We need an indoor delivery robot for hotels, hospitals and office towers: a cabinet with six separately locked doors that drives itself to people. It also has to be able to leave the cabinet standing in a lobby, still working, while the drive part goes off for another job. Recipients identify themselves at a touch screen on the cabinet. Plan for 1,000 a year. It's a mid-priced product: cost matters, but not ahead of people trusting it.

Payload is 30 kg, at most 10 kg on any one level, and every compartment takes a parcel of 380 x 200 x 130 mm. Nobody should have to reach below 400 mm or above 1.25 m. On the move it stays within 550 mm wide, 950 long and 1,450 high, for lifts and corridors, and weighs no more than 95 kg empty. It drives at 1.2 m/s, climbs 1 in 8 ramps and crosses 10 mm sills. Fully loaded, it stops from full speed within half a metre on the level, also when power fails, and it holds on the ramp. It must notice stairs, and stop driving if it touches somebody. One charge covers an 8-hour shift with about half of it spent driving, and it recharges itself.

Dry indoor floors only. A parked cabinet has to stay put on a level floor and not topple when somebody pushes it at chest height, say 1.1 m. Staff must be able to open every door with a key when the electronics are dead, and to push a stopped robot out of the way. One technician should be able to swap the main battery without lifting the robot.

---

## What the load and the floor ask for

I budget 75 kg: 45 for the carrier, 30 for the locker. It may grow to 84 (50 and 34), so I size for 84 + 30 = 114 kg, or 1,118 N.

- Ramp pull: 1,118 x sin 7.1° = 139 N; rolling adds some 17 N.
- Stop in 0.5 m: 114 x 1.2² / (2 x 0.5) = 164 N.
- Shift: 65 W mean x 8 h = 520 Wh.

## A cabinet that can be left behind

A low carrier drives under a locker that has legs and casters of its own. A deck lifts the locker 28 mm off the floor, then sinks 54 to let go. The forward cameras stand on a neck ahead of the locker, which would otherwise block their view.

| Choice | Taken | Alternative | Why it loses |
|---|---|---|---|
| Raising the locker | one lift in the carrier | powered legs | four synchronised drives in every locker |
| Front leg frame | slides out 150 | fixed 150 further out | 841 + 150 = 991 long, over 950 |
| Drive wheels | on rockers | rigid chassis on six wheels | at the ramp's foot they hang 26 x 252 / 460 = 14 mm in the air |
| Hold-down | hooks shut by the lift | solenoid hooks | need wiring, control and a lock of their own |

With the frame in, the carrier is trapped. Its corners sweep √(155² + 258²) + 75 = 376 from the axle's middle, and the frame stands 352 ahead. With the frame out, it drives 117 ahead, turns and leaves by the door side. The frame is then 385 away. The neck's back, at 268, passes the locker's rounded corner at √(210² + 110²) + 20 = 257. Both gaps are about 10 mm, so positioning must be good.

## Keeping grip on ramps and sills

Each rocker joins a 170 mm hub wheel and a front caster. Rolling forward, the caster touches 113 ahead of the pivot and the wheel 95 behind, so the wheel takes 113 / 208 = 54% of the rocker's load. A ramp's foot turns the rocker 7.1° against the floor and the body 2.0°; the difference of about 5.2° fits the -6.6 to 5.9° between rubber buffers.

A damper on each tail may see 1.2 kN at a sill (estimate). That puts 1.2 x 143 / 113 = 1.5 kN on the caster, 1.7 with its static load. The 10 mm rocker arm then reaches 1,700 x 51 / 367 = 236 MPa at its screw holes, against about 275 at yield, but only some 97 in fatigue, and every sill repeats it. The caster's 18 mm side offset adds some twist, so the arm must get thicker or be of steel; its section has to be worked out, then tested.

## Drives

| Axis | Needs | Has |
|---|---|---|
| Each wheel | 156 N x 0.085 / 2 = 6.6 N m on the ramp | 6 continuous, 16 peak |
| Wheel brakes | 164 N to stop, 139 to hold | 2 x 12 / 0.085 = 282 N, spring-applied |
| Lift | 64 kg = 628 N; about 880 with deck and friction, 1,090 for a few seconds with the payload all at the rear (estimates) | 900 N, peak 1,800 |
| Front legs | guide friction, with casters off the floor | 140 N, limited by current |

The lift is a 12 x 4 ball screw, driven through a 2:1 belt by a 60 W gear motor. At 900 N it needs 900 x 0.004 / (2π x 0.9) = 0.64 N m. A ball screw runs back, so the motor has a power-off brake. An angular-contact pair carries the thrust.

Four 16 mm posts take the locker's tipping moment, up to 34 N m each by estimate. Their plain bushings have 20 mm liners with centres 50 apart: 680 N / (16 x 20) = 2.1 MPa.

## Seating and holding the locker

Two pointed 30 mm pins enter a round and a slotted bush and catch a locker standing 13 mm off. Rubber pads carry the weight. Cam slots swing two hooks shut as the lift rises; they close over the locker's floor in its last 16 mm. If staff lift the robot by its locker, the carrier hangs on them: 50 x 9.81 / 2 = 245 N each.

The front leg frame is the foremost part, so it is also the bumper. Two springs hold down its inner guide with 49 N each; 2 x 49 x 147 / 210 = 69 N on the bow lifts it and trips a switch that cuts the drives.

## Six doors

Levels are 246, 205 and 190 mm apart. Below the door stays, the smallest compartment leaves about 146 high over its rivet heads, 225 wide at the open door and 438 deep. Each door has a steel back with a striker, and a pulse latch. A key lifts one bar whose ramps draw all six bolts. The locker's own 12.8 V, 3 Ah battery keeps screen and latches alive when parked.

## Pieces and processes

Moulds suit the skin, with its curves and bosses. Inside, cut and folded sheet needs no dedicated tooling.

| Pieces | Material | Process and what it asks |
|---|---|---|
| Shells, covers, neck, doors, end panels | ABS | injection moulded; draft, 2.5 to 3.5 walls; both carrier ends share moulds |
| Light bands, lenses | PC | injection moulded |
| Floor, front and caster plates, 4 thick | mild steel | laser-cut, powder-coated; the floor plate's tabs bent up |
| Top plate 6, lift plate 8, rocker arms 10 | 6061-T6 | laser-cut, tapped |
| Axle carriers | 6061-T6 | milled |
| Locker pan 4, cabinet 1 to 2, skirts 2 | 5052-H32 | laser-cut; folded with straight bends |
| Hooks and their brackets, latch post, door backs | mild steel | laser-cut, some bent; zinc-plated |
| Leg frames, tube 25 x 2 and 22 x 2 | mild steel | bent or sawn, notched, welded |
| Pivot and docking pins | stainless 303 | turned |
| Docking bushes, leg guides | acetal | milled |

The top cover and the waists have 4.5 x 5.5 screw slots that point to the robot's middle, so shrinkage moves each slot along itself.

Bought in: hub motors with brakes, casters, drivers, computer, lidar, cameras, screen, latches, leg actuator, a 25.6 V, 24 Ah pack and a 0.6 Ah reserve battery for the brakes' release.

## Leads, assembly and service

Wheel leads hang free between rocker and chassis, and the deck's lead follows the lift in a loop. A spring-pin connector joins deck and locker. Each lower shell plugs in as it slides on.

Build order: floor plate and power board, rockers, columns and end plates, top plate with lift and neck spine, shells, neck, deck, battery. The locker starts from its pan and legs; the riveted cabinet goes on top. For a battery swap, two screws free the bumper, and the 5.6 kg pack slides out under the leg bar.

## Check against the brief

| Target | Verdict |
|---|---|
| Left standing, screen working | to be tested; 10 mm gaps in the exit turn |
| 30 kg, 10 a level | to be tested, above all the shelves' sag |
| Parcel 380 x 200 x 130 | met: 438 x 225 x 146 in the smallest |
| Reach 400 to 1,250 | met for the doors: 470 parked, to 1,138; met for the screen: its touch area runs up to 1,301, so the software keeps every key at least 10 below its middle, at 1,251 - 10 x sin 47.5° = 1,244 at most; missed for the stop, start and release buttons, which sit below 400, and for the main switch, at 160: the neck must get all four, and how it grows forward for them has to be worked out, as a stop's body is 44 deep and the spine stands 21 behind the front wall |
| 550 x 950 x 1,450 | met: 483 over the stop buttons, 841 with casters swung out, 1,315 |
| 95 kg | met by estimate, at 75 to 84; to be weighed |
| 1.2 m/s | met: 810°/s on a 170 wheel |
| 1 in 8 ramp | to be tested: short overload of the motors, and only about 2 mm under the front leg casters, less the deck pads' squeeze and the leg guides' play, which are still to be calculated |
| 10 mm sill | to be tested; from rest the front casters ask the drive wheels for friction of 0.93 x 95 / (113 + 0.93 x 37.5) = 0.60, so smooth floors may need a run-up even when dry |
| Stop in 0.5 m, hold on ramp | enough brake force (0.29 m); tyre grip to be tested, and so is an emergency stop with the payload in the front compartments only, which may lift the rear casters and tip the body by 2° or more: weaker brakes or pivots further ahead must be worked out against that |
| Stairs | to be tested; the cliff sensors alone serve up to 1 m/s at best: the brakes then take 114 x 1² / (2 x 282) = 0.20 of the 0.24 m seen ahead of the front casters, which leaves 0.04 s to react. So the controller keeps it to 0.8 m/s, which leaves 0.14 s, near mapped stairs or if the depth camera fails |
| Stop on touch | missed at the rear and sides and, when the carrier drives alone, beside its 188 wide front strip, where nothing senses touch, so pressure-sensitive strips there, on carrier, locker and rear leg frame, must cut the drives too; their seats and leads have to be worked out, with those at the carrier's corners set in so that the exit turn keeps its 10 mm gap; in front to be tested: the frame cuts the drives but doesn't cushion, so the controller slows the robot to 0.3 m/s when the lidar sees anything within 0.8 m ahead; at 1.44 m/s² that takes (1.2² - 0.3²) / (2 x 1.44) = 0.47 m |
| 8 hours | to be tested: 614 Wh against 520, if the mean draw is the estimated 65 W |
| Recharges itself | to be tested; the dock must reach in under the leg bar |
| Parked cabinet | missed: rolls at 4 x 4 = 16 N, tips near 294 x 0.16 / 1.1 = 43 N if a caster catches; to be tested with the feet named below |
| Key opening | met: half a turn lifts one bar by 11, which draws each bolt nearly its full 7, with no power |
| Pushed by hand | met: a release button frees the brakes while it is held; with a flat pack they draw their 1.1 A from a reserve battery, which lasts 0.6 / 1.1 = 0.55 h |
| Battery swap | met with the lift up or down: with the locker set down over the carrier, the leg bar's underside is at 136 - 28 = 108 and clears the 102 high bumper; a bar right above the casters, 25 lower, would block the pack. With the lift up, the bar's top is at 158 and the bow's underside at 207, so the sonars look out between them, at 180; this is to be tested |
| Mid price, 1,000 a year | not costed; moulds, made pieces and bought parts must be priced at that volume before release |

One more weakness remains: about 15 kg hung on an open door's edge tips the empty parked locker. A wider stance would cure it, at the cost of width; so rubber feet must swing out sideways from the leg frames before the lift sets it down, and keep its weight off the casters. As they grip, a push no longer rolls the locker away but tips it: each 100 N at 1.1 m asks for 100 x 1.1 / 294 = 0.37 m from its middle to the feet. Their reach has to be worked out for a firm push at that height and a child on a door, and they mustn't trip anyone.

The model that follows doesn't have these feet, the neck's buttons and main switch, the added touch strips or the stronger rocker arms yet, and all of them must be made before its release.

design.py (build123d, millimetres) builds the pieces and their assembly, and ends with product, the parts list, where each made piece names the folder of its shop programs. Its other words: bodies: what moves as one, the first standing still; joins: how the copies of a body hold; joints: a tree, each at 0 in the pose drawn; stops: copies that meet at the end of a range; loops: pins that close a linkage; couples: gears, screws, belts and cables; rolls: how it runs on the floor; springs: their two ends; cables: drawn only; order: each copy with the way it comes from, and how far; show: about six seconds of the product at work; along: threaded on before the wire is fixed; carries: the load of its use; yearly: how many are made in a year; spec: the ratings, loads, sizes and flows of such a product; drives: what moves each axis; tools: tool points with their payload; unit: two parts of one bought reducer or screw. Part 1 of 6:

FILE: design.py
"""Split-type indoor delivery robot: a differential-drive carrier with a lift, under a six-door locker that has legs of its own.

The origin lies on the floor under the middle of the drive axle. The neck faces -y, the doors +x. The lift is up and the legs are in.
"""
import functools
import math

from build123d import *


# ---- Carrier, outside; its rear and far side are the front and near side turned half round
BASE_W, BASE_L, BASE_R = 460, 666, 75
WALL, DRAFT, PIN_DRAFT = 3, 1, 0.6
BOSS_D, PILOT_D = 7.8, 3.25  # for 3.9 tapping screws
SHELL_Z, SHELL_TOP, SHELL_DRAFT, SHELL_FLANGE = 108, 192, 2, 36
FRONT_RIBS, SIDE_RIBS, RIB_T, RIB_H, RIB_REACH = (-60, 0, 60), (-225,), 2.2, 60, 34
TRIM_Z, BAND_Z, COVER_Z, RECESS = 228, 248, 288, 8
WAIST_FLANGE, LIDAR_SLOT_W, LIDAR_SLOT_TOP = 26, 290, 207
WINDOW_ANGLE, LAMP_ANGLE = 36, 84
COVER_ROWS = [(COVER_Z, 444, 650, 67), (304, 436, 642, 67), (320, 416, 612, 68), (334, 362, 556, 72), (344, 250, 480, 72)]  # z, width, length, corner
PLINTH_ROWS = [(298, 200, -321, -236, 24), (322, 156, -319.5, -248, 18), (342, 124, -318.5, -261, 12), (362, 112, -318, -268, 9)]  # z, width, front, back, corner
PLINTH_BLEND = 20
WELL_W, WELL_L, WELL_R = 398, 446, 51
BUTTONS, BUTTON_Z = [(-128, -248), (128, -248)], 346
DECK_W, DECK_L, DECK_R, DECK_TOP, DECK_SKIRT_Z = 392, 440, 48, 380, 312
DECK_RIM_Z, DECK_RIM_STEP, DECK_RIM_R = 363, 1.2, 12
SONAR_X, SONAR_Z, SONAR_PITCH, SONAR_D = 111, 180, 30, 12  # they look out between the locker's leg bar and bow
SIDE_SONARS, SIDE_SONAR_Z = [(1, -135), (-1, -203)], 208  # side and y, in the waist's front half
STOP_Y, STOP_Z = 152, 148
PORT_Y, PORT_W, PORT_Z = -136, 88, 128
PORT_SWITCH, PORT_SOCKET = -22, 10
SKIRT_X, SKIRT_L, SKIRT_Z, SKIRT_SLANT = 228, 340, 24, 18
SKIRT_T, SKIRT_LIP, SKIRT_FOOT, SKIRT_PILLAR_X, SKIRT_PILLAR_Y = 2, 9, 22, 212, 104
BUMPER_W, BUMPER_Z, BUMPER_TOP, BUMPER_DEPTH = 238, 40, 102, 32
CONTACT_X, CONTACT_Z, CONTACT_W, CONTACT_H = 14, 62, 24, 20
CONTACT_FRAME_W, CONTACT_FRAME_H, CONTACT_FRAME_RIB, CONTACT_FRAME_RISE = 58, 25, 1.8, 1.5
EDGE_W, EDGE_H, EDGE_Z = 188, 14, 82  # the bumper's contact strip

# ---- Neck
NECK_FRONT, NECK_PARTING, NECK_BACK, NECK_Z, NECK_W = -318, -284, -268, 362, 112
HEAD_W, HEAD_H, EYE_Z, EYE_X, EYE_D = 264, 84, 655, 92, 66
VISOR_W, VISOR_H = 250, 68
OVAL_W, OVAL_H, OVAL_Z = 82, 46, 579
SLOT_W, SLOT_H, SLOT_Z = 72, 10, 536
NECK_SONAR_Z, SPEAKER_Z = 493, 435
SPINE_Y, SPINE_W, SPINE_TOP = -294, 76, 680
NECK_SCREWS = [(x, z) for x in (-22, 22) for z in (385, 613)]
CAMERA_TILT, CAMERA_BEND_Z, CAMERA_LEAD_Z = 30, 572, 586  # the depth camera sees the floor from 0.4 m to 6 m ahead
SPINE_LEADS, SPINE_LEAD_D = [(0, z) for z in (SPEAKER_Z, NECK_SONAR_Z, SLOT_Z, CAMERA_LEAD_Z, EYE_Z)], 18
EYE_BOARD_Y, EYE_SCREW = -305, 14

# ---- Locker; y is measured from its middle
LOCKER_Y, LOCKER_W, LOCKER_L, LOCKER_Z, LOCKER_TOP = 48, 460, 590, 400, 1160
ROOF_R, EDGE_R, PANEL_DEPTH, PANEL_WALL = 45, 20, 50, 3.5
OPENING_Y, SILL_Z, DOOR_GAP, ROW_GAP = 274, 428, 2, 4
LEVELS = [497, 743, 948, 1138]  # the middle of each shelf, and of the gap between two doors
DOOR_DEPTH, DOOR_WALL = 12, 2.5
DOOR_CORNER = 12
HINGE_X, HINGE_Y, DOOR_SWING, ROD_D, ROD_HEAD_D, ROD_HEAD_H = 223, 265, 100, 4, 6, 1
DOOR_BUSH_D, DOOR_BUSH_FLANGE, DOOR_FLOAT = 5.5, 0.75, 1.5  # a door rests on its lower bush, with its end float above it
VENT_Z, VENT_PITCH, VENT_W, VENT_H, VENTS = 505, 35, 30, 20, 10
SCREEN_W, SCREEN_H, SCREEN_DEPTH, SCREEN_R, SCREEN_TILT, SCREEN_X, SCREEN_Z = 250, 174, 26, 14, 47.5, 158, 1251
SCREEN_SEAM, SCREEN_STEP = 12, 1
STAND_ROWS = [(1158.5, -90, 204, 270, 40), (1163, -25, 200, 236, 34), (1173, 28, 197, 210, 28), (1194, 72, 194, 192, 22), (1225, 103, 192, 184, 20), (1266, 114, 190, 180, 20)]  # z, from x, to x, width, corner
TUBE_D, TUBE_WALL, BAR_D = 25, 2, 22
LEG_X, ARM_X, BOW_X, TUBE_Z, LEG_R, BOW_R = -178, -86, 182, 430, 100, 50
BOW_Z, BAR_Z, LEG_Z, TUBE_RUN = 220, 147, 103, 390  # the battery slides out under the bar, also with the locker set down
FRONT_LEGS_Y, REAR_LEGS_Y = -413, 342
LEG_STROKE = 150
LEG_CASTER_D, LEG_CASTER_TRAIL, LEG_CLEAR = 50, 18, 28

# ---- Chassis
FLOOR_Z, FLOOR_T, FLOOR_W, FLOOR_END = 44, 4, 192, 304
WING_FRONT, WING_BACK, OUTRIGGER_W = -146, 128, 22
CASTER_PLATE_Z, TOP_Z, TOP_T = 104, 239, 6
FLOOR_TOP, TOP_TOP = FLOOR_Z + FLOOR_T, TOP_Z + TOP_T
WHEEL_D, WHEEL_W, TRACK, AXLE_D, AXLE_FLATS = 170, 50, 380, 16, 14
AXLE_Z = WHEEL_D / 2
CASTER_X, CASTER_Y, CASTER_D, CASTER_TRAIL, CASTER_HOLES = 160, 230, 75, 22, 22
# A rocker gives its drive wheel 54 % of what it carries. Its pivot lies so far ahead and so high that, empty or evenly loaded, the rear casters stay down when the brakes fall in
ROCKER_X, ROCKER_T, PIVOT_Y, PIVOT_Z, PIVOT_D = 142, 10, -95, 145, 16
CARRIER_W, CARRIER_FRONT, CARRIER_BACK, CARRIER_Z = 34, -166, 64, 78.2
HORN_R, HORN_SLOPE, HORN_ROOT = 15, 30, 7.5
CAP_T, CAP_SCREW_X, CAP_SCREW_Y, ROCKER_SCREW_Y = 6, 9, 17, (-157, -127)
PIVOT_POST_X, PIVOT_POST_Y, PIVOT_POST_W, PIVOT_POST_L, PIVOT_POST_SCREW = 114, -90, 20, 40, 7
DOWEL_D, DOWEL_L, DOWEL_PITCH = 4, 12, 31
BUFFERS = {"Droop buffer": (40, 20, 13), "Bump buffer": (-134, 16, 25)}  # y, diameter, height; the foot and the crest of a 1 in 8 ramp each take 5.2 degrees
DAMPER_Y, DAMPER_Z, DAMPER_L, DAMPER_STROKE, DAMPER_D = 48, 91, 130, 40, 22  # its lower eye, and its length at half stroke
DAMPER_PIN_D, DAMPER_THREAD, DAMPER_THREAD_L, DAMPER_WASHER_T = 10, 8, 13, 2  # an ISO 7379 shoulder screw through each eye
THIN_WASHER_T = 1.5  # the washer under that screw's head, which leaves the eye its end float
COLUMN_D = 16
FRONT_COLUMNS, REAR_COLUMNS = [(-104, -126), (104, -126), (-102, -284), (102, -284)], [(-135, 112), (135, 112), (-70, 280), (70, 280)]
TALL_COLUMNS = [(-180, -112), (180, -112), (-120, -280), (120, -280)]  # at the front; the rear ones are these, turned half round
SHELL_SCREWS = [(-136, -303), (136, -303), (-200, -140), (200, -140)]
SHELL_PLUG_AT, SHELL_PLUG_HOLES, SHELL_SOCKET_AT, SHELL_BOSS_H = (30, -310), [(-17, 0), (17, 0)], (30, -284), 8
WAIST_SCREWS = [(-100, -313), (100, -313), (-210, -200), (210, -200), (-210, -40), (210, -40)]
SLOT_RUN = 1  # how much longer than wide a moulded screw slot is
BATTERY_W, BATTERY_L, BATTERY_H, BATTERY_END, BATTERY_STOP = 170, 330, 52, 34, 2
BATTERY_PLUG_Z, BATTERY_PLUG_HOLES = 74, [(-26, 0), (26, 0)]
BAY_FRONT, BAY_SCREWS = -272, [(x, y) for x in (-97, 97) for y in (-45, 15)]
HATCH_T, TAB_W, TAB_Z, FRONT_TAB_X, REAR_TAB_X = 2, 18, 74, 105, 75
BUMPER_SCREWS, BUMPER_LEADS, EDGE_LEAD = [(-60, 88), (60, 88)], (-86, 74), (-90.5, 78)
TRAY_T, TRAY_Y, TRAY_SCREWS = 2, 192, [(x, y) for x in (-101, 101) for y in (135, 190)]
RESERVE_AT, RESERVE_W, RESERVE_L, RESERVE_HOLES = (140, 160), 54, 74, [(0, -25), (0, 25)]  # the battery that frees the brakes when the pack is flat
CABLE_HOLES, CABLE_HOLE_D = [(-76, -262), (0, -250), (76, -262), (58, 262), (84, -84), (66, 88)], 24  # the last two open into the well
DRAINS, DRAIN_D, KERB_T, KERB_H = [(x, y) for x in (-186, 186) for y in (-88, 88)], 8, 2.2, 6
CLINCH_NUTS = {3: (4.2, 6.3, 1.5), 4: (5.4, 7.9, 2), 6: (8.7, 11, 4)}  # thread: shank, body and height of a self-clinching nut

# ---- Lift
LIFT_STROKE, OVERRUN, LEAD = 54, 2, 4
LIFT_PLATE_Z, LIFT_PLATE_T = 362, 8
GUIDE_X, GUIDE_D, BUSHING_D, BUSHING_L, BUSHING_FLANGE, BUSHING_PCD = 130, 16, 28, 70, 6, 38
BUSHING_LINER_L = 20
SPIGOT_D, SPIGOT_FLATS, SPIGOT_L, THICK_WASHER_D, THICK_WASHER_T = 12, 10, 7, 17, 3
HOUSING_Z, HOUSING_D, HOUSING_FLANGE_D, HOUSING_PCD, RETAINER_PCD, MOTOR_PLATE_T = 194, 56, 80, 68, 42, 4
NUT_Z, NUT_FLANGE, NUT_PCD = 276, 8, 32
BELT_PITCH, BELT_TEETH, BELT_Z, BELT_W, LARGE_TEETH, SMALL_TEETH = 5, 66, 163, 9, 40, 20
MOTOR_Y, MOTOR_PCD = 88.6, 40
GUARD_W, GUARD_DEPTH, GUARD_WALL, GUARD_SCREWS = 80, 35, 2, [(-5.5, 52), (5.5, 52)]
PADS, PINS = [(x, y) for x in (-160, 160) for y in (-150, 150)], [(0, -150), (0, 150)]
STUD_SLOT_W, STUD_BOSS_W = 8.5, 13
PIN_D, PIN_TOP, PIN_TAPER, PIN_TIP, PLUG_AT = 30, 412, 7, 6, (20, -84)
SENSOR_X, SENSOR_SCREWS = 97, [(82, 120), (82, 140)]
HOOK_X, HOOK_Z, HOOK_T, HOOK_TAIL, HOOK_BITE, HOOK_PLAY = 146, 343, 5, 31, 8, 1
HOOK_SCREWS, CAM_SCREWS = [(HOOK_X + d, 25) for d in (-9, 9)], [(138, -25), (168, -25)]
CAM_Y, CAM_TOP, CAM_ANGLE, CAM_PIN_D = -10, 318, 14, 8

# ---- Locker, inside
PAN_Z, PAN_T, PAN_BEND, PAN_W, PAN_TOP = 400, 4, 5, 408, 488
SHEET, THIN = 1.5, 1
BACK_X, SHELF_BACK, SHELF_FRONT = -229.5, -226, 212
POST_W, POST_T, DIVIDER_Y = 70, 2.5, 31
SHELF_RIVETS, SHELF_RIVET_DROP = (-160, 0, 160), 12
DIVIDER_RIVETS, DIVIDER_RIVET_Y = (-170, 150), 43
WALL_FEET, WALL_FOOT_Y = (-132, 0, 132), 261
BACK_RIVETS, BACK_RIVET_X = (560, 850, 1080), -215
PANEL_SCREWS = [(x, z) for x in (-150, 150) for z in (545, 820, 1085)]
ROOF_SCREWS = [(x, y) for x in (-160, 160) for y in (-200, 200)]
SPOOL_D, SPOOL_WAIST, SPOOL_FOOT, SPOOL_HEAD, KEYHOLE_RUN = 12, 7, 1, 2, 10
SILL_SCREWS, SILL_PLATE_SCREWS = [(-205, 442), (-70, 467), (70, 467), (205, 442)], [(y, 420) for y in (-170, 0, 170)]
SILL_LUG_W, SILL_LUG_SCREWS = 24, [(190, -240), (190, 240)]
KEY_D, KEY_FLATS, KEY_HEAD_D = 16, 14, 19
SCREEN_SCREWS, SCREEN_LEAD = [(x, y) for x in (-55, 55) for y in (-12, -52)], (0, -32)
STRIKER_Y, STRIKER_RISE, BOLT_X, BOLT_STROKE = 25, 20, 199, 7
STRIKER_W, STRIKER_PLAY = 22, 3  # play above and below bolt and striker, for the sag of the laden cabinet
RELEASE_X, RELEASE_W, RELEASE_T, RELEASE_PIN_D, KEY_THROW, KEY_PIN_D = 180, 22, 2, 3, 5.5, 4
STAY_Y, STAY_X, STAY_DOOR_X, STAY_DROP, STAY_FOOT_DROP, STAY_HOLES = 130, 192, 209, 35, 41, (-10, 10)
STAY_BRACKET_W, STAY_BRACKET_L, STAY_BRACKET_DROP, STAY_BRACKET_EDGE, STAY_RIVET_Y = 50, 100, 30, 8, 36
BLOCK_W, BLOCK_L, BLOCK_H, BLOCK_SCREW, BLOCK_HOLE = 132, 30, 46, 18, 7
FRONT_BLOCKS, REAR_BLOCKS = (-233, -86), (-135, 212)
BUMP_LIFT, SPRING_D, SPRING_WIRE, SPRING_COILS, SPRING_FREE, SPRING_FITTED = 2, 15.6, 1.6, 4, 25, 17
SWITCH_Z, SWITCH_HOLES, SWITCH_PILOT, SWITCH_PILOT_L = 10, [(-11.1, 5.15), (11.1, -5.15)], 2.3, 11  # the hole pattern of a V3 microswitch
ACTUATOR_X, ACTUATOR_Y, ACTUATOR_CLOSED, ACTUATOR_EYE_W, EYE_SEAT_X, EYE_SPACER_L = -42, FRONT_BLOCKS[0], 255, 12, -56, 8
ACTUATOR_SCREWS, LEG_STOP_SCREWS = [(-38, ACTUATOR_Y + d) for d in (-7, 12)], [(-160, 62), (-104, 62)]
LOCK_BOARD_AT, HARNESS_AT, HARNESS_D = (30, -20), (150, 0), 30
BOARD_HATCH_SCREWS = [(x, y) for x in (-45, 45) for y in (-50, 50)]
PACK_AT, PACK_W, PACK_L, PACK_HATCH_SCREWS = (-125, 190), 66, 86, [(x, y) for x in (-43, 43) for y in (-40, 40)]


# ---- Helpers
def four(x, y):
    return [(-x, -y), (x, -y), (-x, y), (x, y)]


def on_circle(d, count=4, start=45):
    return [(d / 2 * math.cos(a), d / 2 * math.sin(a)) for a in (math.radians(start + k * 360 / count) for k in range(count))]


def both_ends(points):
    return [*points, *[(-x, -y) for x, y in points]]


def double_d(d, flats):
    with BuildSketch() as shape:
        Circle(d / 2)
        Rectangle(flats, d, mode=Mode.INTERSECT)
    return shape.sketch


def about(centre, points):
    return [(centre[0] + x, centre[1] + y) for x, y in points]


def facing_front(y):
    """A sketch plane at y that is read as (x, z); its normal is -y."""
    return Plane.XZ.offset(-y)


def discs(points, d):
    with BuildSketch() as holes:
        with Locations(*points):
            Circle(d / 2)
    return holes.sketch


def radial_slots(plane, points, width):
    """Screw holes in a large moulding. They point to the robot's middle, which stays in place however the moulding shrinks."""
    with BuildSketch(plane) as slots:
        for x, y in points:
            with Locations((x, y)):
                SlotCenterToCenter(SLOT_RUN, width, rotation=math.degrees(math.atan2(y, x)))
    return slots.sketch


def rods(plane, points, d, length, taper=0):
    """Bosses or holes that stand on a plane."""
    return [Solid.make_cone(d / 2, d / 2 - length * math.tan(math.radians(taper)), length, at) if taper else Solid.make_cylinder(d / 2, length, at)
            for at in (Plane(plane.from_local_coords((*p, 0)), z_dir=plane.z_dir) for p in points)]


def slab(x0, x1, y0, y1, z0, z1):
    return Solid.make_box(abs(x1 - x0), abs(y1 - y0), abs(z1 - z0), Plane((min(x0, x1), min(y0, y1), min(z0, z1))))


def turned(*outline):
    """A body of revolution about z from (diameter, z) corners."""
    with BuildPart() as part:
        with BuildSketch(Plane.XZ):
            with BuildLine():
                Polyline(*[(d / 2, z) for d, z in outline], close=True)
            make_face()
        revolve(axis=Axis.Z)
    return part.part


def sleeve(bore, d, z0, z1):
    return turned((bore, z0), (d, z0), (d, z1), (bore, z1))


def flange(start, end, out, up, t, leg, r=None):
    """A square bend and its leg on a sheet's edge. start and end lie on the face inside the bend; leg is measured from that face."""
    r, start, end, out, up = r or t, Vector(start), Vector(end), Vector(out), Vector(up)
    with BuildPart() as part:
        with BuildSketch(Plane(start, x_dir=out, z_dir=out.cross(up))):
            with BuildLine():
                RadiusArc((0, 0), (r, r), -r)
                Polyline((r, r), (r, leg), (r + t, leg), (r + t, r))
                RadiusArc((r + t, r), (0, -t), r + t)
                Line((0, -t), (0, 0))
            make_face()
        extrude(amount=(end - start).length, dir=(end - start).normalized())
    return part.part


def stacked(rows, ruled=False):
    """A loft through rounded rectangles (z, x0, x1, y0, y1, corner)."""
    with BuildPart() as part:
        for z, x0, x1, y0, y1, r in rows:
            with BuildSketch(Plane.XY.offset(z)):
                with Locations(((x0 + x1) / 2, (y0 + y1) / 2)):
                    RectangleRounded(x1 - x0, y1 - y0, r)
        loft(ruled=ruled)
    return part.part


def inward(rows, wall):
    """The rows of the room behind a wall of that thickness: each moves in and down, square to the slope."""
    moved = []
    for k, (z, x0, x1, y0, y1, r) in enumerate(rows):
        a, b = rows[max(k - 1, 0)], rows[min(k + 1, len(rows) - 1)]
        slopes = [math.atan2(b[0] - a[0], abs(b[i] - a[i])) for i in range(1, 5)]
        drop = wall * sum(math.cos(s) for s in slopes) / 4
        steps = [max((wall - drop * math.cos(s)) / math.sin(s), 0) for s in slopes]
        moved.append((z - drop, x0 + steps[0], x1 - steps[1], y0 + steps[2], y1 - steps[3], r - min(steps)))
    return moved


def dish(outline, depth, edge=0, draft=DRAFT):
    """A drafted body that rises from a sketch, its far edge rounded."""
    face = outline.faces()[0]
    with BuildPart() as part:
        extrude(face, amount=depth, taper=draft)
        if edge:
            fillet(part.faces().sort_by(Axis(face.center(), face.normal_at()))[-1].edges(), edge)
    return part.part


def pad(plane, w, h, r, at=(0, 0)):
    with BuildSketch(plane) as outline:
        with Locations(at):
            if 2 * r >= h:
                SlotOverall(w, h)
            else:
                RectangleRounded(w, h, r)
    return outline.sketch


def around(section, end=0.0, corner=(0, 0), side=0.0, both=True):
    """A section of (inset, z[, radius]) corners led along the carrier's outline: the right half of the front (end), the corner between two angles
    from the front, and a length of the side; both adds the left half."""
    cx, cy = BASE_W / 2 - BASE_R, BASE_R - BASE_L / 2

    def profile(x, y, angle):
        out = Vector(math.sin(math.radians(angle)), -math.cos(math.radians(angle)), 0)
        with BuildSketch() as flat:
            with BuildLine():
                Polyline(*[(BASE_R - p[0], p[1]) for p in section], close=True)
            make_face()
            for inset, z, r in (p for p in section if len(p) == 3):
                fillet(flat.vertices().sort_by_distance((BASE_R - inset, z))[0], r)
        return Plane((x, y, 0), x_dir=out, z_dir=out.cross(Vector(0, 0, 1))) * flat.sketch

    with BuildPart() as part:
        revolve(profile(cx, cy, corner[0]).faces(), Axis((cx, cy, 0), (0, 0, 1)), corner[1] - corner[0])
        if end:
            extrude(profile(cx, cy, 0), amount=end, dir=(-1, 0, 0))
        if side:
            extrude(profile(cx, cy, 90), amount=side, dir=(0, 1, 0))
        if both:
            mirror(about=Plane.YZ if end else Plane.XZ)
    return part.part


END_RUN, SIDE_RUN = BASE_W / 2 - BASE_R, BASE_L / 2 - BASE_R
SHELL_LEAN = math.tan(math.radians(SHELL_DRAFT))


def shell_inset(z):
    return (SHELL_TOP - z) * SHELL_LEAN


def on_shell(z, x=None, y=None):
    """A plane on the lower shell's leaning wall, at the front (x) or on the -x side (y); its normal points out."""
    if y is None:
        return Plane((x, shell_inset(z) - BASE_L / 2, z), x_dir=(1, 0, 0), z_dir=(0, -1, -SHELL_LEAN))
    return Plane((shell_inset(z) - BASE_W / 2, y, z), x_dir=(0, -1, 0), z_dir=(-1, 0, -SHELL_LEAN))


def seam(z, way):
    """What is cut from a half ring at the robot's middle: the seam opens by the draft, upward (1) or downward (-1) from z."""
    with BuildPart() as part:
        with BuildSketch(Plane.YZ):
            with BuildLine():
                Polyline((-0.1, z - 10 * way), (-1.2, z + 100 * way), (20, z + 100 * way), (20, z - 10 * way), close=True)
            make_face()
        extrude(amount=BASE_W, both=True)
    return part.part


def notch(plane, w, z0, z1, depth):
    """A drafted notch that is w wide at z0 and opens toward z1."""
    grow = abs(z1 - z0) * math.tan(math.radians(SHELL_DRAFT))
    with BuildPart() as part:
        with BuildSketch(plane):
            with BuildLine():
                Polyline((-w / 2, z0), (w / 2, z0), (w / 2 + grow, z1), (-w / 2 - grow, z1), close=True)
            make_face()
        extrude(amount=depth, both=True)
    return part.part


# ---- Carrier: shells
SONAR_HOLES = [(-SONAR_PITCH / 2, 0), (SONAR_PITCH / 2, 0)]


def port_notch():
    return notch(Plane.YZ.offset(BASE_W / 2).shift_origin((BASE_W / 2, PORT_Y, 0)), PORT_W, PORT_Z, SHELL_TOP + 30, 12)


def shell_rib(at, turn):
    """A drafted gusset between wall and flange; at lies on the outline, and turn points its y inward."""
    foot = SHELL_Z + WALL
    with BuildPart() as part:
        with BuildSketch(Plane.XY.offset(foot - 1)):
            Rectangle(RIB_T, 2 * SHELL_FLANGE)
        extrude(amount=RIB_H + 1, taper=PIN_DRAFT)
        with BuildSketch(Plane.YZ):
            Polygon((7, foot - 1), (RIB_REACH, foot - 1), (RIB_REACH - 0.5, foot + 3), (3.5, foot + RIB_H), (3, foot + RIB_H), (4.4, foot + 4), align=None)
        extrude(amount=RIB_T, both=True, mode=Mode.INTERSECT)
    return Pos(*at) * Rot(0, 0, turn) * part.part


def make_lower_shell(drilled=True):
    low = shell_inset(SHELL_Z)
    section = [(0, SHELL_TOP), (low, SHELL_Z, 7), (SHELL_FLANGE, SHELL_Z), (SHELL_FLANGE, SHELL_Z + WALL), (low + WALL - WALL * SHELL_LEAN, SHELL_Z + WALL, 4), (WALL, SHELL_TOP)]
    with BuildPart() as part:
        add(around(section, END_RUN, (0, 90), SIDE_RUN))
        add(seam(SHELL_Z, 1), mode=Mode.SUBTRACT)  # in two halves from one mould
        add(slab(-219, 219, -94, 10, SHELL_Z - 1, SHELL_Z + 10), mode=Mode.SUBTRACT)  # room for the drive wheels
        add(port_notch(), mode=Mode.SUBTRACT)
        add([shell_rib((x, -BASE_L / 2), 0) for x in FRONT_RIBS] + [shell_rib((s * BASE_W / 2, y), s * 90) for y in SIDE_RIBS for s in (-1, 1)])
        bosses = SHELL_SCREWS + about(SHELL_PLUG_AT, SHELL_PLUG_HOLES)
        add(rods(Plane.XY.offset(SHELL_Z + WALL), bosses, 8, SHELL_BOSS_H, DRAFT))
        add(rods(Plane.XY.offset(SHELL_Z), bosses, 3.1, WALL + SHELL_BOSS_H), mode=Mode.SUBTRACT)
        if drilled:
            for x in (-SONAR_X, SONAR_X):
                add(rods(on_shell(SONAR_Z, x=x).offset(-5), SONAR_HOLES, SONAR_D + 0.2, 10), mode=Mode.SUBTRACT)
            add(rods(on_shell(STOP_Z, y=-STOP_Y).offset(-5), [(0, 0)], 22.5, 10), mode=Mode.SUBTRACT)  # IEC 60947-5-1 mounting hole, 22 mm
    return part.part


def lidar_slot():
    return notch(facing_front(RECESS - BASE_L / 2), LIDAR_SLOT_W, LIDAR_SLOT_TOP, SHELL_TOP - 30, 12)


LAMP_LEAD_Z = 213


def on_corner(inset, z):
    """A plane across the diagonal of the front left corner; its normal points out."""
    return Plane((END_RUN, -SIDE_RUN, z), x_dir=(1, 1, 0), z_dir=(1, -1, 0)).offset(BASE_R - inset)


def on_waist(side, y):
    """A plane on the inner face of the waist's leaning wall, at the side sonars' height; its normal points out."""
    lean = 0.5 / (BAND_Z - WALL - SHELL_TOP)
    return Plane((side * (BASE_W / 2 - RECESS - WALL + 0.3 - lean * (SIDE_SONAR_Z - SHELL_TOP)), y, SIDE_SONAR_Z), x_dir=(0, side, 0), z_dir=(side, 0, lean))


BAND_RIB = [(8.7, BAND_Z), (8.6, BAND_Z + 5), (6.7, BAND_Z + 5), (6.1, BAND_Z)]  # it places and backs the foot of the light band


def make_waist(drilled=True):
    """The dark recess under the light band, with the trim that overhangs it and the flange that carries it."""
    under = BAND_Z - WALL
    section = [(0, TRIM_Z), (0.6, BAND_Z, 2.5), *BAND_RIB[::-1], (WAIST_FLANGE, BAND_Z), (WAIST_FLANGE, under), (RECESS + WALL + 0.2, under), (RECESS + WALL - 0.3, SHELL_TOP),
               (RECESS + 0.3, SHELL_TOP), (RECESS - 0.3, under), (WALL + 0.3, under), (WALL - 0.4, TRIM_Z)]
    with BuildPart() as part:
        add(around(section, END_RUN, (0, 90), SIDE_RUN))
        add(seam(BAND_Z, -1), mode=Mode.SUBTRACT)  # in two halves from one mould
        add(lidar_slot(), mode=Mode.SUBTRACT)
        extrude(radial_slots(Plane.XY.offset(under), WAIST_SCREWS, 4.5), amount=WALL, mode=Mode.SUBTRACT)  # behind the light band
        if drilled:
            for side, y in SIDE_SONARS:
                add(rods(on_waist(side, y).offset(-1), SONAR_HOLES, SONAR_D + 0.2, WALL + 2), mode=Mode.SUBTRACT)
            lead_hole, = rods(on_corner(RECESS + WALL + 1, LAMP_LEAD_Z), [(0, 0)], 6, WALL + 2)  # for the leads of the amber lamps
            add([lead_hole, lead_hole.mirror(Plane.YZ)], mode=Mode.SUBTRACT)
    return part.part


LIGHT_SECTION = [(3, BAND_Z), (7.5, COVER_Z), (10.5, COVER_Z), (6, BAND_Z)]
BAND_TURN = 45 - WINDOW_ANGLE / 2


def make_end_band():
    with BuildPart() as part:
        add(around(LIGHT_SECTION, END_RUN, (0, BAND_TURN - 0.1)))
    return part.part


def make_side_band():
    with BuildPart() as part:
        add(around(LIGHT_SECTION, 0, (90.1 - BAND_TURN, 90), SIDE_RUN))
    return part.part


def past_the_ends(angle, z, way):
    """What lies to each side of a corner piece that spans the angle at z; its ends lean in by the draft, upward (1) or downward (-1)."""
    sides = [Plane((END_RUN, -SIDE_RUN, z), z_dir=(s * math.cos(turn), s * math.sin(turn), way * math.tan(math.radians(DRAFT))))
             for s, turn in ((s, math.radians(45 + s * angle / 2)) for s in (-1, 1))]
    return [Solid.make_cylinder(2 * BASE_L, BASE_L, side) for side in sides]


def make_corner_window():
    with BuildPart() as part:
        add(around(LIGHT_SECTION, corner=(0, 90), both=False))
        add(past_the_ends(WINDOW_ANGLE - 0.2, BAND_Z, 1), mode=Mode.SUBTRACT)
    return part.part


LAMP_Z, LAMP_TOP = 196, TRIM_Z - 0.3
LAMP_SECTION = [(2.5, LAMP_Z, 2), (RECESS + 0.25, LAMP_Z), (RECESS + 0.22, LAMP_Z + 2.5), (4.6, LAMP_Z + 2.5), (3.4, LAMP_TOP), (1.2, LAMP_TOP)]


def make_amber_lens():
    with BuildPart() as part:
        add(around(LAMP_SECTION, corner=(0, 90), both=False))
        add(past_the_ends(LAMP_ANGLE, LAMP_TOP, -1), mode=Mode.SUBTRACT)
    return part.part


@functools.cache
def cover_body(wall=0.0):
    """The top cover's crown with the neck's plinth and the two button bosses; with wall, the room under it."""
    crown = [(z, -w / 2, w / 2, -l / 2, l / 2, r) for z, w, l, r in COVER_ROWS]
    plinth = [(z, -w / 2, w / 2, front, back, r) for z, w, front, back, r in PLINTH_ROWS]
    if wall:
        crown, plinth = inward(crown, wall), inward(plinth, wall)
        plinth[-1] = (NECK_Z - wall, *plinth[-1][1:])
    crown, plinth = stacked(crown), stacked(plinth)
    with BuildPart() as part:
        add(crown)
        add(plinth)
        fillet([e for e in part.edges() if all(body.shell().distance_to(e.position_at(0.4)) < 0.001 for body in (crown, plinth))], PLINTH_BLEND + wall)
        add(rods(Plane.XY.offset(BUTTON_Z - 20), BUTTONS, 46 - 2 * wall, 20 - wall, 20))
    return part.part


def cover_well(wall=0.0):
    """The well that the deck sinks into; with wall, that much larger."""
    return dish(pad(Plane.XY.offset(TOP_TOP + WALL - wall), WELL_W + 2 * wall, WELL_L + 2 * wall, WELL_R + wall), 110, draft=-DRAFT)


COVER_SCREWS = four(170, 190)
GUIDES = four(GUIDE_X, GUIDE_X)
PIVOT_POST_SCREWS = [(s * PIVOT_POST_X, PIVOT_POST_Y + d) for s in (-1, 1) for d in (-PIVOT_POST_SCREW, PIVOT_POST_SCREW)]


def well_openings(z, grow=0.0):
    """The openings in the well's floor."""
    with BuildSketch(Plane.XY.offset(z)) as holes:
        for points, d in (([(0, 0)], HOUSING_FLANGE_D + 4), ([(0, MOTOR_Y)], 66), (GUIDES, BUSHING_PCD + 10), (CABLE_HOLES[-2:], CABLE_HOLE_D + 8),
                          (both_ends(TALL_COLUMNS[:2]), 12), (SENSOR_SCREWS, 10)):
            add(discs(points, d + 2 * grow))
        with Locations((-PIVOT_POST_X, PIVOT_POST_Y), (PIVOT_POST_X, PIVOT_POST_Y)):
            SlotCenterToCenter(2 * PIVOT_POST_SCREW, 12 + 2 * grow, rotation=90)
        with Locations(*both_ends([(HOOK_X + 7, CAM_Y - 5)])):
            RectangleRounded(58 + 2 * grow, 46 + 2 * grow, 4 + grow)
    return holes.sketch


BAND_LUGS = [(x, -BASE_L / 2, 0) for x in (-130, 130)] + [(BASE_W / 2, y, 90) for y in (-220, -75, 75, 220)]  # x, y and turn; also turned half round


def band_lug(x, y, turn):
    """A rib that hangs from the cover's wall and backs the top of the light band."""
    with BuildPart() as part:
        with BuildSketch(Plane.XY.offset(COVER_Z + 20)):
            with Locations((0, 13.4)):
                Rectangle(RIB_T, 6)
        extrude(amount=-25, taper=PIN_DRAFT)
    return Pos(x, y) * Rot(0, 0, turn) * part.part


def make_top_cover():
    """Kerbs keep what runs into the well from its openings; it leaves by four drains, beside the wheels."""
    floor = Plane.XY.offset(TOP_TOP - 1)
    with BuildPart() as part:
        add(cover_body())
        add(cover_body(WALL), mode=Mode.SUBTRACT)
        room = cover_body(WALL / 2) + slab(-BASE_W / 2, BASE_W / 2, -BASE_L / 2, BASE_L / 2, TOP_TOP - 1, COVER_Z)
        add([room & (Rot(0, 0, half) * band_lug(*lug)) for lug in BAND_LUGS for half in (0, 180)])
        add((cover_body(WALL / 2) + slab(-215, 215, -240, 240, TOP_TOP - 1, COVER_Z + 5)) & cover_well(WALL))
        add(cover_well(), mode=Mode.SUBTRACT)
        extrude(well_openings(TOP_TOP + WALL, KERB_T), amount=KERB_H, taper=DRAFT)
        extrude(well_openings(TOP_TOP + WALL + KERB_H), amount=-WALL - KERB_H, taper=-DRAFT, mode=Mode.SUBTRACT)
        add(rods(floor, DRAINS, DRAIN_D, 5), mode=Mode.SUBTRACT)
        extrude(radial_slots(floor, COVER_SCREWS, 4.5), amount=WALL + 2, mode=Mode.SUBTRACT)  # in the well's floor
        extrude(pad(Plane.XY.offset(NECK_Z - WALL - 1), SPINE_W + 14, 36, 3, (0, -292)), amount=WALL + 2, mode=Mode.SUBTRACT)  # under the neck
        add(rods(Plane.XY.offset(BUTTON_Z - WALL - 1), BUTTONS, 16.2, WALL + 2), mode=Mode.SUBTRACT)
    return part.part


def deck_body(wall=0.0):
    """Its side reaches into the well when the deck is up, and leaves 3 to 5 to the well's wall: no finger gets between. A crease parts it from the rounded rim."""
    inset = wall + DECK_RIM_STEP + (DECK_RIM_Z - DECK_SKIRT_Z) * math.tan(math.radians(DRAFT))
    with BuildPart() as part:
        add(dish(pad(Plane.XY.offset(DECK_SKIRT_Z - wall), DECK_W - 2 * wall, DECK_L - 2 * wall, DECK_R - wall), DECK_RIM_Z - DECK_SKIRT_Z))
        add(dish(pad(Plane.XY.offset(DECK_RIM_Z - wall), DECK_W - 2 * inset, DECK_L - 2 * inset, DECK_R - inset), DECK_TOP - DECK_RIM_Z, DECK_RIM_R - wall))
    return part.part


def stud_slots(width, top):
    """Bosses or holes round the pads' studs, from the lift plate upward."""
    seat = LIFT_PLATE_Z + LIFT_PLATE_T
    with BuildPart() as part:
        extrude(radial_slots(Plane.XY.offset(seat), PADS, width), amount=top - seat, taper=-DRAFT)
    return part.solids()


def make_deck_cover():
    under = DECK_TOP - WALL
    with BuildPart() as part:
        add(deck_body())
        add(deck_body(WALL), mode=Mode.SUBTRACT)
        add(stud_slots(STUD_BOSS_W, under))
        add(stud_slots(STUD_SLOT_W, DECK_TOP), mode=Mode.SUBTRACT)
        add(rods(Plane.XY.offset(under), PINS, PIN_D + 2, WALL), mode=Mode.SUBTRACT)
        extrude(pad(Plane.XY.offset(under), 58, 30, 3, PLUG_AT), amount=WALL, mode=Mode.SUBTRACT)
        for at in both_ends([(HOOK_X - 17, 0)]):  # the hooks swing in these
            extrude(pad(Plane.XY.offset(under), 46, HOOK_T + 5, 2, at), amount=WALL, mode=Mode.SUBTRACT)
    return part.part


BUMPER_FACE = -BASE_L / 2
BUMPER_PLANE = facing_front(BUMPER_FACE + BUMPER_DEPTH)
CONTACTS = [(-CONTACT_X, CONTACT_Z), (CONTACT_X, CONTACT_Z)]
CONTACT_STUDS = [(x + d, z) for x, z in CONTACTS for d in (-6, 6)]


def bumper_body(wall=0.0):
    return dish(pad(BUMPER_PLANE.offset(-wall), BUMPER_W - 2 * wall, BUMPER_TOP - BUMPER_Z - 2 * wall, 5 - wall, (0, (BUMPER_TOP + BUMPER_Z) / 2)), BUMPER_DEPTH, 4 - wall)


HATCH_Y = -FLOOR_END - 2 * FLOOR_T - HATCH_T  # the battery hatch's outer face
FRONT_TABS, REAR_TABS = [(-FRONT_TAB_X, TAB_Z), (FRONT_TAB_X, TAB_Z)], [(-REAR_TAB_X, TAB_Z), (REAR_TAB_X, TAB_Z)]


def bumper_wells():
    return rods(facing_front(HATCH_Y - WALL), FRONT_TABS, 8.6, HATCH_Y - WALL - BUMPER_FACE, -DRAFT)


def make_bumper():
    """A raised frame guards the contacts' edges. Two screws in wells hold it on; it comes off with the battery hatch."""
    seat, reach = facing_front(HATCH_Y), HATCH_Y - BUMPER_FACE - WALL
    frame, field = (pad(facing_front(BUMPER_FACE), CONTACT_FRAME_W - 2 * rib, CONTACT_FRAME_H - 2 * rib, 4 - rib, (0, CONTACT_Z)) for rib in (0, CONTACT_FRAME_RIB))
    with BuildPart() as part:
        add(bumper_body())
        add(bumper_body(WALL), mode=Mode.SUBTRACT)
        add(dish(frame, CONTACT_FRAME_RISE, draft=3))
        add(dish(field, CONTACT_FRAME_RISE, draft=-3), mode=Mode.SUBTRACT)
        add(rods(seat, BUMPER_SCREWS, BOSS_D, reach, -PIN_DRAFT) + rods(seat, FRONT_TABS, 13.6, reach, -DRAFT))
        add(rods(seat, BUMPER_SCREWS, PILOT_D, reach, PIN_DRAFT) + rods(seat, FRONT_TABS, 4.5, WALL) + bumper_wells(), mode=Mode.SUBTRACT)
        add(rods(facing_front(BUMPER_FACE + WALL), CONTACT_STUDS + [EDGE_LEAD], 3.4, WALL), mode=Mode.SUBTRACT)
    return part.part


def make_charging_contact():
    with BuildPart() as part:
        with BuildSketch():
            RectangleRounded(CONTACT_W, CONTACT_H, 2)
            add(discs([(-6, 0), (6, 0)], 3), mode=Mode.SUBTRACT)
        extrude(amount=2)
    return part.part


PORT_H, PORT_DEPTH = SHELL_TOP - PORT_Z, 18
PORT_PLANE = Plane((BASE_W / 2 - shell_inset(PORT_Z + PORT_H / 2), PORT_Y, PORT_Z + PORT_H / 2), x_dir=(0, 1, 0), z_dir=(1, 0, -SHELL_LEAN)).offset(-WALL)


def port_body(wall=0.0):
    return dish(pad(Plane.XY.offset(wall).rotated((180, 0, 0)), PORT_W + 2 - 2 * wall, PORT_H - 2 - 2 * wall, 6 - wall), PORT_DEPTH, 4 - wall, 3)


def make_port_well():
    with BuildPart() as part:
        add(port_body())
        extrude(pad(Plane.XY, PORT_W + 22, PORT_H + 6, 4, (0, -4)), amount=-2)
        add(port_body(2), mode=Mode.SUBTRACT)
        add(slab(PORT_SWITCH - 9.6, PORT_SWITCH + 9.6, -6.5, 6.5, -PORT_DEPTH, -5), mode=Mode.SUBTRACT)  # 19 x 13 rocker cut-out
        add(rods(Plane.XY.offset(-PORT_DEPTH), [(PORT_SOCKET, 0)], 16.2, 5), mode=Mode.SUBTRACT)
    return part.part


SKIRT_PILLARS = four(SKIRT_PILLAR_X, SKIRT_PILLAR_Y)


def make_side_skirt():
    """It reaches up to the shell, and its front edge slants. Two tabs carry it; a lip along each long edge stiffens it, and the lower one is screwed to two pillars."""
    t, top, half, tab = SKIRT_T, SHELL_Z - 0.5, SKIRT_L / 2 - 2 * SKIRT_T, CASTER_PLATE_Z - 2 * SKIRT_T
    inner, slant, screws = SKIRT_X - t, math.radians(SKIRT_SLANT), [(x, s * y) for x, y in SHELL_SCREWS[3:] for s in (-1, 1)]
    low, lip, foot = SKIRT_Z + 2 * t, -PLATE_EDGE - 3, half - 20
    front = [(-half - (z - SKIRT_Z) * math.tan(slant), z) for z in (SKIRT_Z, tab - 4, top)]
    with BuildPart() as part:
        with BuildSketch(Plane.YZ.offset(inner)):
            Polygon(front[0], (half, SKIRT_Z), (half, top), front[2], align=None)
            with Locations(*[(y, tab) for _, y in screws]):
                Rectangle(30 + 2 * t, 10, align=(Align.CENTER, Align.MIN), mode=Mode.SUBTRACT)
            with Locations((0, top - 2 * t)):
                Rectangle(2 * lip + 2 * t, 10, align=(Align.CENTER, Align.MIN), mode=Mode.SUBTRACT)
            with Locations((0, low)):
                Rectangle(2 * foot + 2 * t, 10, align=(Align.CENTER, Align.MAX), mode=Mode.SUBTRACT)
        extrude(amount=t)
        for _, y in screws:
            add(flange((inner, y - 15, tab), (inner, y + 15, tab), (0, 0, 1), (-1, 0, 0), t, 38))
        add(flange((inner, -lip, top - 2 * t), (inner, lip, top - 2 * t), (0, 0, 1), (-1, 0, 0), t, SKIRT_LIP))
        add(flange((inner, -foot, low), (inner, foot, low), (0, 0, -1), (-1, 0, 0), t, SKIRT_FOOT))
        extrude(pad(Plane.XY.offset(SKIRT_Z), 40, WHEEL_D, 10, (inner - SKIRT_LIP - 20, 0)), amount=t, mode=Mode.SUBTRACT)  # room for the wheel
        add(flange((inner, half, SKIRT_Z), (inner, half, tab - 4), (0, 1, 0), (-1, 0, 0), t, 18))
        add(flange((inner, *front[0]), (inner, *front[1]), (0, -math.cos(slant), -math.sin(slant)), (-1, 0, 0), t, 18))
        add(rods(Plane.XY.offset(CASTER_PLATE_Z - t), screws, 4.5, t) + rods(Plane.XY.offset(SKIRT_Z), SKIRT_PILLARS[1::2], 5.5, t), mode=Mode.SUBTRACT)
    return part.part


# ---- Neck
def neck_body(way, wall=0.0):
    """The front (way -1) or rear (1) half of the T, running on below its foot; with wall, the room inside."""
    depth = NECK_PARTING - NECK_FRONT if way < 0 else NECK_BACK - NECK_PARTING
    with BuildSketch() as outline:
        with Locations((0, EYE_Z)):
            SlotOverall(HEAD_W - 2 * wall, HEAD_H - 2 * wall)
        with Locations((0, NECK_Z - 30)):
            Rectangle(NECK_W - 2 * wall, EYE_Z - NECK_Z + 30, align=(Align.CENTER, Align.MIN))
        fillet([v for v in outline.vertices() if abs(v.X) < NECK_W / 2 + 1 and v.Y > NECK_Z], 10 + wall)
    plane = Plane((0, NECK_PARTING - way * wall, 0), x_dir=(-way, 0, 0), z_dir=(0, way, 0))
    return dish(plane * outline.sketch, depth, 7 - wall)


def neck_foot(way):
    """What lies below the neck's foot; the cut leans by the draft."""
    with BuildPart() as part:
        with BuildSketch(Plane.YZ):
            with BuildLine():
                Polyline((NECK_PARTING + way * 40, NECK_Z), (NECK_PARTING - way * 10, NECK_Z + 0.5), (NECK_PARTING - way * 10, 300), (NECK_PARTING + way * 40, 300), close=True)
            make_face()
        extrude(amount=NECK_W, both=True)
    return part.part


EYES = [(-EYE_X, EYE_Z), (EYE_X, EYE_Z)]
EYE_BORE = 54

def make_neck_front():
    face, inner = facing_front(NECK_FRONT), facing_front(NECK_FRONT + WALL)
    with BuildPart() as part:
        add(neck_body(-1))
        add(neck_body(-1, WALL), mode=Mode.SUBTRACT)
        add(neck_foot(-1), mode=Mode.SUBTRACT)
        add(rods(facing_front(SPINE_Y), NECK_SCREWS, BOSS_D, SPINE_Y - NECK_FRONT - WALL, -PIN_DRAFT))
        add(rods(facing_front(SPINE_Y), NECK_SCREWS, PILOT_D, SPINE_Y - NECK_FRONT - WALL, PIN_DRAFT), mode=Mode.SUBTRACT)
        extrude(pad(face, OVAL_W + 0.4, OVAL_H + 0.4, OVAL_H, (0, OVAL_Z)), amount=-1, mode=Mode.SUBTRACT)
        extrude(pad(inner, OVAL_W - 10, OVAL_H - 10, OVAL_H, (0, OVAL_Z)), amount=WALL, mode=Mode.SUBTRACT)
        extrude(pad(inner, 100, 30, 4, (0, EYE_Z)), amount=WALL, mode=Mode.SUBTRACT)
        extrude(pad(inner, SLOT_W, SLOT_H, 1, (0, SLOT_Z)), amount=WALL, mode=Mode.SUBTRACT)
        add(rods(inner, EYES, EYE_BORE, WALL), mode=Mode.SUBTRACT)
        add(rods(inner, about((0, NECK_SONAR_Z), SONAR_HOLES), SONAR_D + 0.2, WALL), mode=Mode.SUBTRACT)
        grille = [(0, 0), *on_circle(13, 6, 0), *on_circle(26, 12, 0), *on_circle(39, 18, 0)]
        add(rods(inner, about((0, SPEAKER_Z), grille), 2, WALL), mode=Mode.SUBTRACT)
    return part.part


NECK_SEAT = SPINE_Y + 2


def make_neck_back():
    with BuildPart() as part:
        add(neck_body(1))
        add(neck_body(1, WALL), mode=Mode.SUBTRACT)
        add(neck_foot(1), mode=Mode.SUBTRACT)
        add(rods(facing_front(NECK_BACK - WALL), NECK_SCREWS, 14, NECK_BACK - WALL - NECK_SEAT, DRAFT))
        add(rods(facing_front(NECK_BACK), NECK_SCREWS, 9.2, NECK_BACK - NECK_SEAT - 2.5, DRAFT), mode=Mode.SUBTRACT)
        add(rods(facing_front(NECK_SEAT + 2.5), NECK_SCREWS, 4.2, 2.5), mode=Mode.SUBTRACT)
    return part.part


def make_visor():
    """Clear, and painted black on its back but for a spot before each lens of the colour camera."""
    with BuildPart() as part:
        with BuildSketch():
            SlotOverall(VISOR_W, VISOR_H)
            add(discs([(-EYE_X, 0), (EYE_X, 0)], EYE_BORE), mode=Mode.SUBTRACT)
        extrude(amount=2)
    return part.part


def make_oval_window():
    with BuildPart() as part:
        with BuildSketch():
            SlotOverall(OVAL_W, OVAL_H)
        extrude(amount=2)
    return part.part


def make_eye_lens():
    """A diffuser with a raised outer ring, a second ring and a pupil; its spigot fits the bore, and two bosses carry the lamp board. z = 0 lies on the visor."""
    depth = EYE_BOARD_Y - NECK_FRONT + 2
    with BuildPart() as part:
        add(turned((0, 0), (EYE_BORE - 4.4, 0), (EYE_BORE - 4.2, -5), (EYE_BORE - 0.6, -5), (EYE_BORE - 0.4, 0), (EYE_D, 0), (EYE_D - 0.1, 1.8), (EYE_D - 1.5, 2.6), (55, 2.6), (53.5, 1.8), (46, 1.8),
                   (44.5, 2.6), (38, 2.6), (36.5, 1.8), (26, 1.8), (24.5, 2.6), (0, 2.6)))
        add(rods(Plane.XY.offset(-depth), [(-EYE_SCREW, 0), (EYE_SCREW, 0)], 5.8, depth, -PIN_DRAFT))
        add(rods(Plane.XY.offset(-depth), [(-EYE_SCREW, 0), (EYE_SCREW, 0)], 2.45, depth - 2, PIN_DRAFT), mode=Mode.SUBTRACT)
    return part.part


# ---- Locker: skin
def panel_body(wall=0.0):
    """The front end of the locker, running on below its bottom edge; with wall, the room inside."""
    rim = PANEL_DEPTH - LOCKER_L / 2
    with BuildPart() as part:
        with BuildSketch(facing_front(rim + wall)):
            with Locations((0, LOCKER_TOP - wall)):
                Rectangle(LOCKER_W - 2 * wall, LOCKER_TOP - LOCKER_Z + 60, align=(Align.CENTER, Align.MAX))
        extrude(amount=PANEL_DEPTH, taper=0.6)
        fillet(part.faces().sort_by(Axis.Y)[0].edges().sort_by(Axis.Z)[-1], ROOF_R - wall)
        sides = [e for f in part.faces().sort_by(Axis.X)[::len(part.faces()) - 1] for e in f.edges()]
        fillet([e for e in sides if e.center().Y < rim - 1 and e.center().Z > LOCKER_Z], EDGE_R - wall)
    return part.part


def panel_trim(reach=LOCKER_W / 2 + 2):
    """What is taken from the end panel's sides and foot: the opening for doors and back, and all below the bottom edge."""
    rim, top = PANEL_DEPTH - LOCKER_L / 2, LEVELS[-1] + ROW_GAP / 2
    with BuildPart() as part:
        with BuildSketch(Plane.YZ) as cut:
            with BuildLine():
                Polyline((rim + 20, top + 0.6), (-OPENING_Y, top), (-OPENING_Y, SILL_Z), (rim - 0.5, SILL_Z - 0.4), (rim - 0.5, LOCKER_Z + 0.6), (-LOCKER_L / 2 - 2, LOCKER_Z),
                         (-LOCKER_L / 2 - 2, LOCKER_Z - 90), (rim + 20, LOCKER_Z - 90), close=True)
            make_face()
            fillet(cut.vertices().sort_by_distance((-OPENING_Y, top))[0], 3)
            fillet(cut.vertices().sort_by_distance((rim, LOCKER_Z))[0], 20)
        extrude(amount=reach, both=True)
    return part.part


WALL_Y, CEILING = OPENING_Y + SHEET, LEVELS[-1] + SHEET / 2


def make_end_panel():
    inner = facing_front(PANEL_WALL - LOCKER_L / 2)
    with BuildPart() as part:
        add(panel_body())
        add(panel_body(PANEL_WALL), mode=Mode.SUBTRACT)
        add(panel_trim(), mode=Mode.SUBTRACT)
        with BuildSketch(facing_front(5 - HINGE_Y)) as ledges:  # they keep the hinge rods down
            with Locations(*[(s * (HINGE_X + 2), CEILING + ROD_HEAD_H + 0.7) for s in (-1, 1)]):
                Rectangle(12, 1.6, align=(Align.CENTER, Align.MIN))
        add(extrude(ledges.sketch, amount=35, taper=-PIN_DRAFT, mode=Mode.PRIVATE) & panel_body(PANEL_WALL / 2))
        seat, reach = facing_front(-WALL_Y - SPOOL_FOOT), LOCKER_L / 2 - PANEL_WALL - WALL_Y - SPOOL_FOOT
        add(rods(seat, PANEL_SCREWS, BOSS_D, reach, -PIN_DRAFT))
        add(rods(seat, PANEL_SCREWS, PILOT_D, reach, PIN_DRAFT), mode=Mode.SUBTRACT)
        with BuildSketch(inner.offset(-0.2)):
            with Locations((0, VENT_Z)), GridLocations(VENT_PITCH, 0, VENTS, 1), GridLocations(0, VENT_H / 3 + 0.5, 1, 3):
                Rectangle(VENT_W, 5)
            with Locations((LEG_X, TUBE_Z - 30), (ARM_X, TUBE_Z - 30)):
                SlotCenterToCenter(60, TUBE_D + 6, rotation=90)
        extrude(amount=PANEL_WALL + 0.4, taper=-2, mode=Mode.SUBTRACT)
    return part.part


SCREEN_NORMAL = Vector(math.sin(math.radians(SCREEN_TILT)), 0, math.cos(math.radians(SCREEN_TILT)))
SCREEN_PLANE = Plane((SCREEN_X, 0, SCREEN_Z), x_dir=(0, 1, 0), z_dir=SCREEN_NORMAL).offset(-2)  # the housing's rim, under the glass
STAND_PLANE = SCREEN_PLANE.offset(-SCREEN_DEPTH)
ROOF_L = LOCKER_L - 2 * PANEL_DEPTH - 1


def roof_body(wall=0.0, length=ROOF_L):
    """The roof with the screen's stand rising from it; with wall, the room inside."""
    rows = [(z, x0, x1, -w / 2, w / 2, r) for z, x0, x1, w, r in STAND_ROWS]
    with BuildPart() as stand:
        add(stacked(inward(rows, wall) if wall else rows))
        split(bisect_by=STAND_PLANE.offset(-wall), keep=Keep.BOTTOM)
    with BuildPart() as part:
        with BuildSketch(Plane.XZ) as section:
            with Locations((0, LOCKER_TOP - wall)):
                Rectangle(LOCKER_W - 2 * wall, EDGE_R + 4, align=(Align.CENTER, Align.MAX))
            fillet(section.vertices().group_by(Axis.Y)[-1], EDGE_R - wall)
        extrude(amount=length / 2, both=True)
        add(stand.part)
    return part.part


ROOF_EDGE = LEVELS[-1] + ROW_GAP / 2 + 0.5


def make_roof(drilled=True):
    with BuildPart() as part:
        add(roof_body())
        add(roof_body(WALL, ROOF_L + 10), mode=Mode.SUBTRACT)
        split(bisect_by=Plane.XY.offset(ROOF_EDGE), keep=Keep.TOP)
        seat, reach = Plane.XY.offset(CEILING + SPOOL_FOOT), LOCKER_TOP - WALL - CEILING - SPOOL_FOOT
        add(rods(seat, ROOF_SCREWS, BOSS_D, reach, -PIN_DRAFT))
        add(rods(seat, ROOF_SCREWS, PILOT_D, reach, PIN_DRAFT), mode=Mode.SUBTRACT)
        if drilled:
            add(rods(STAND_PLANE.offset(-WALL - 1), SCREEN_SCREWS, 4.5, WALL + 2) + rods(STAND_PLANE.offset(-WALL - 1), [SCREEN_LEAD], 20, WALL + 2), mode=Mode.SUBTRACT)
    return part.part


def screen_body(wall=0.0):
    """A rim and, behind a seam, the rounded back."""
    draft = 4
    inset = wall + SCREEN_STEP + SCREEN_SEAM * math.tan(math.radians(draft))
    with BuildPart() as part:
        add(dish(pad(Plane.XY.offset(wall).rotated((180, 0, 0)), SCREEN_W - 2 * wall, SCREEN_H - 2 * wall, SCREEN_R - wall), SCREEN_SEAM, draft=draft))
        add(dish(pad(Plane.XY.offset(wall - SCREEN_SEAM).rotated((180, 0, 0)), SCREEN_W - 2 * inset, SCREEN_H - 2 * inset, SCREEN_R - inset), SCREEN_DEPTH - SCREEN_SEAM, 9 - wall, draft))
    return part.part


def make_screen_housing():
    back = Plane.XY.offset(-SCREEN_DEPTH)
    with BuildPart() as part:
        add(screen_body())
        add(screen_body(WALL), mode=Mode.SUBTRACT)
        add(rods(back.offset(WALL), SCREEN_SCREWS, 8, 8, DRAFT))
        add(rods(back, SCREEN_SCREWS, 3.1, WALL + 8) + rods(back, [SCREEN_LEAD], 20, WALL), mode=Mode.SUBTRACT)
    return part.part


DOOR_W = OPENING_Y - DOOR_GAP - DOOR_GAP / 2
DOOR_PIVOT = HINGE_Y - DOOR_GAP / 2 - DOOR_W / 2  # from the door's middle
LINER_Z = THIN


def door_height(row):
    return LEVELS[row + 1] - LEVELS[row] - SHEET - 2 * DOOR_BUSH_FLANGE - DOOR_FLOAT


def door_screws(row):
    """Four in the corners, and three along the free edge, so that one lies on each side of the striker."""
    x = DOOR_W / 2 - 28
    return four(x, door_height(row) / 2 - 18) + [(-x, 2 * k * STRIKER_RISE) for k in (-1, 0, 1)]


def door_body(row, wall=0.0):
    """A door lying on its back, hinge edge toward +x; the top row's upper corner there is rounded. With wall, the room inside."""
    with BuildPart() as part:
        with BuildSketch(Plane.XY.offset(-wall)):
            Rectangle(DOOR_W - 2 * wall, door_height(row) - 2 * wall)
        extrude(amount=DOOR_DEPTH, taper=0.6)
        if row == 2:
            fillet(part.edges().sort_by_distance((DOOR_W / 2, door_height(row) / 2, DOOR_DEPTH / 2 - wall))[0], DOOR_CORNER - wall)
        if not wall:
            chamfer(part.faces().sort_by(Axis.Z)[-1].edges(), 0.8)
        with BuildSketch(Plane.XZ):  # the hinge edge is rounded about the pivot
            with Locations((DOOR_PIVOT, DOOR_DEPTH - 7)):
                Rectangle(10, 10, align=Align.MIN)
                Circle(7 - wall, mode=Mode.SUBTRACT)
        extrude(amount=door_height(row), both=True, mode=Mode.SUBTRACT)
    return part.part


def door(row, drilled=True):
    with BuildPart() as part:
        add(door_body(row))
        add(door_body(row, DOOR_WALL), mode=Mode.SUBTRACT)
        reach = DOOR_DEPTH - DOOR_WALL - LINER_Z
        add(rods(Plane.XY.offset(LINER_Z), door_screws(row), 5.8, reach, -DRAFT))
        add(rods(Plane.XY.offset(LINER_Z), door_screws(row), 2.3, reach + 0.6), mode=Mode.SUBTRACT)
        if drilled:
            add(rods(Plane.XZ.offset(-door_height(row)), [(DOOR_PIVOT, DOOR_DEPTH - 7)], DOOR_BUSH_D, 2 * door_height(row)), mode=Mode.SUBTRACT)
    return part.part


def make_lower_door(drilled=True):
    return door(0, drilled)


def make_middle_door(drilled=True):
    return door(1, drilled)


def make_upper_rear_door(drilled=True):
    return door(2, drilled)


def make_upper_front_door(drilled=True):
    with BuildPart() as part:
        add(mirror(door(2, drilled), about=Plane.XZ, mode=Mode.PRIVATE))
    return part.part


SILL_H = LEVELS[0] - ROW_GAP / 2 - SILL_Z - 1
SILL_PLANE = Plane((LOCKER_W / 2 - DOOR_DEPTH, 0, SILL_Z + 1 + SILL_H / 2), x_dir=(0, 1, 0), z_dir=(1, 0, 0))
KEY_Z = 457


def sill_body(wall=0.0):
    return dish(pad(Plane.XY.offset(-wall), 2 * (OPENING_Y - DOOR_GAP) - 2 * wall, SILL_H - 2 * wall, 5 - wall), DOOR_DEPTH, 3.5 - wall)
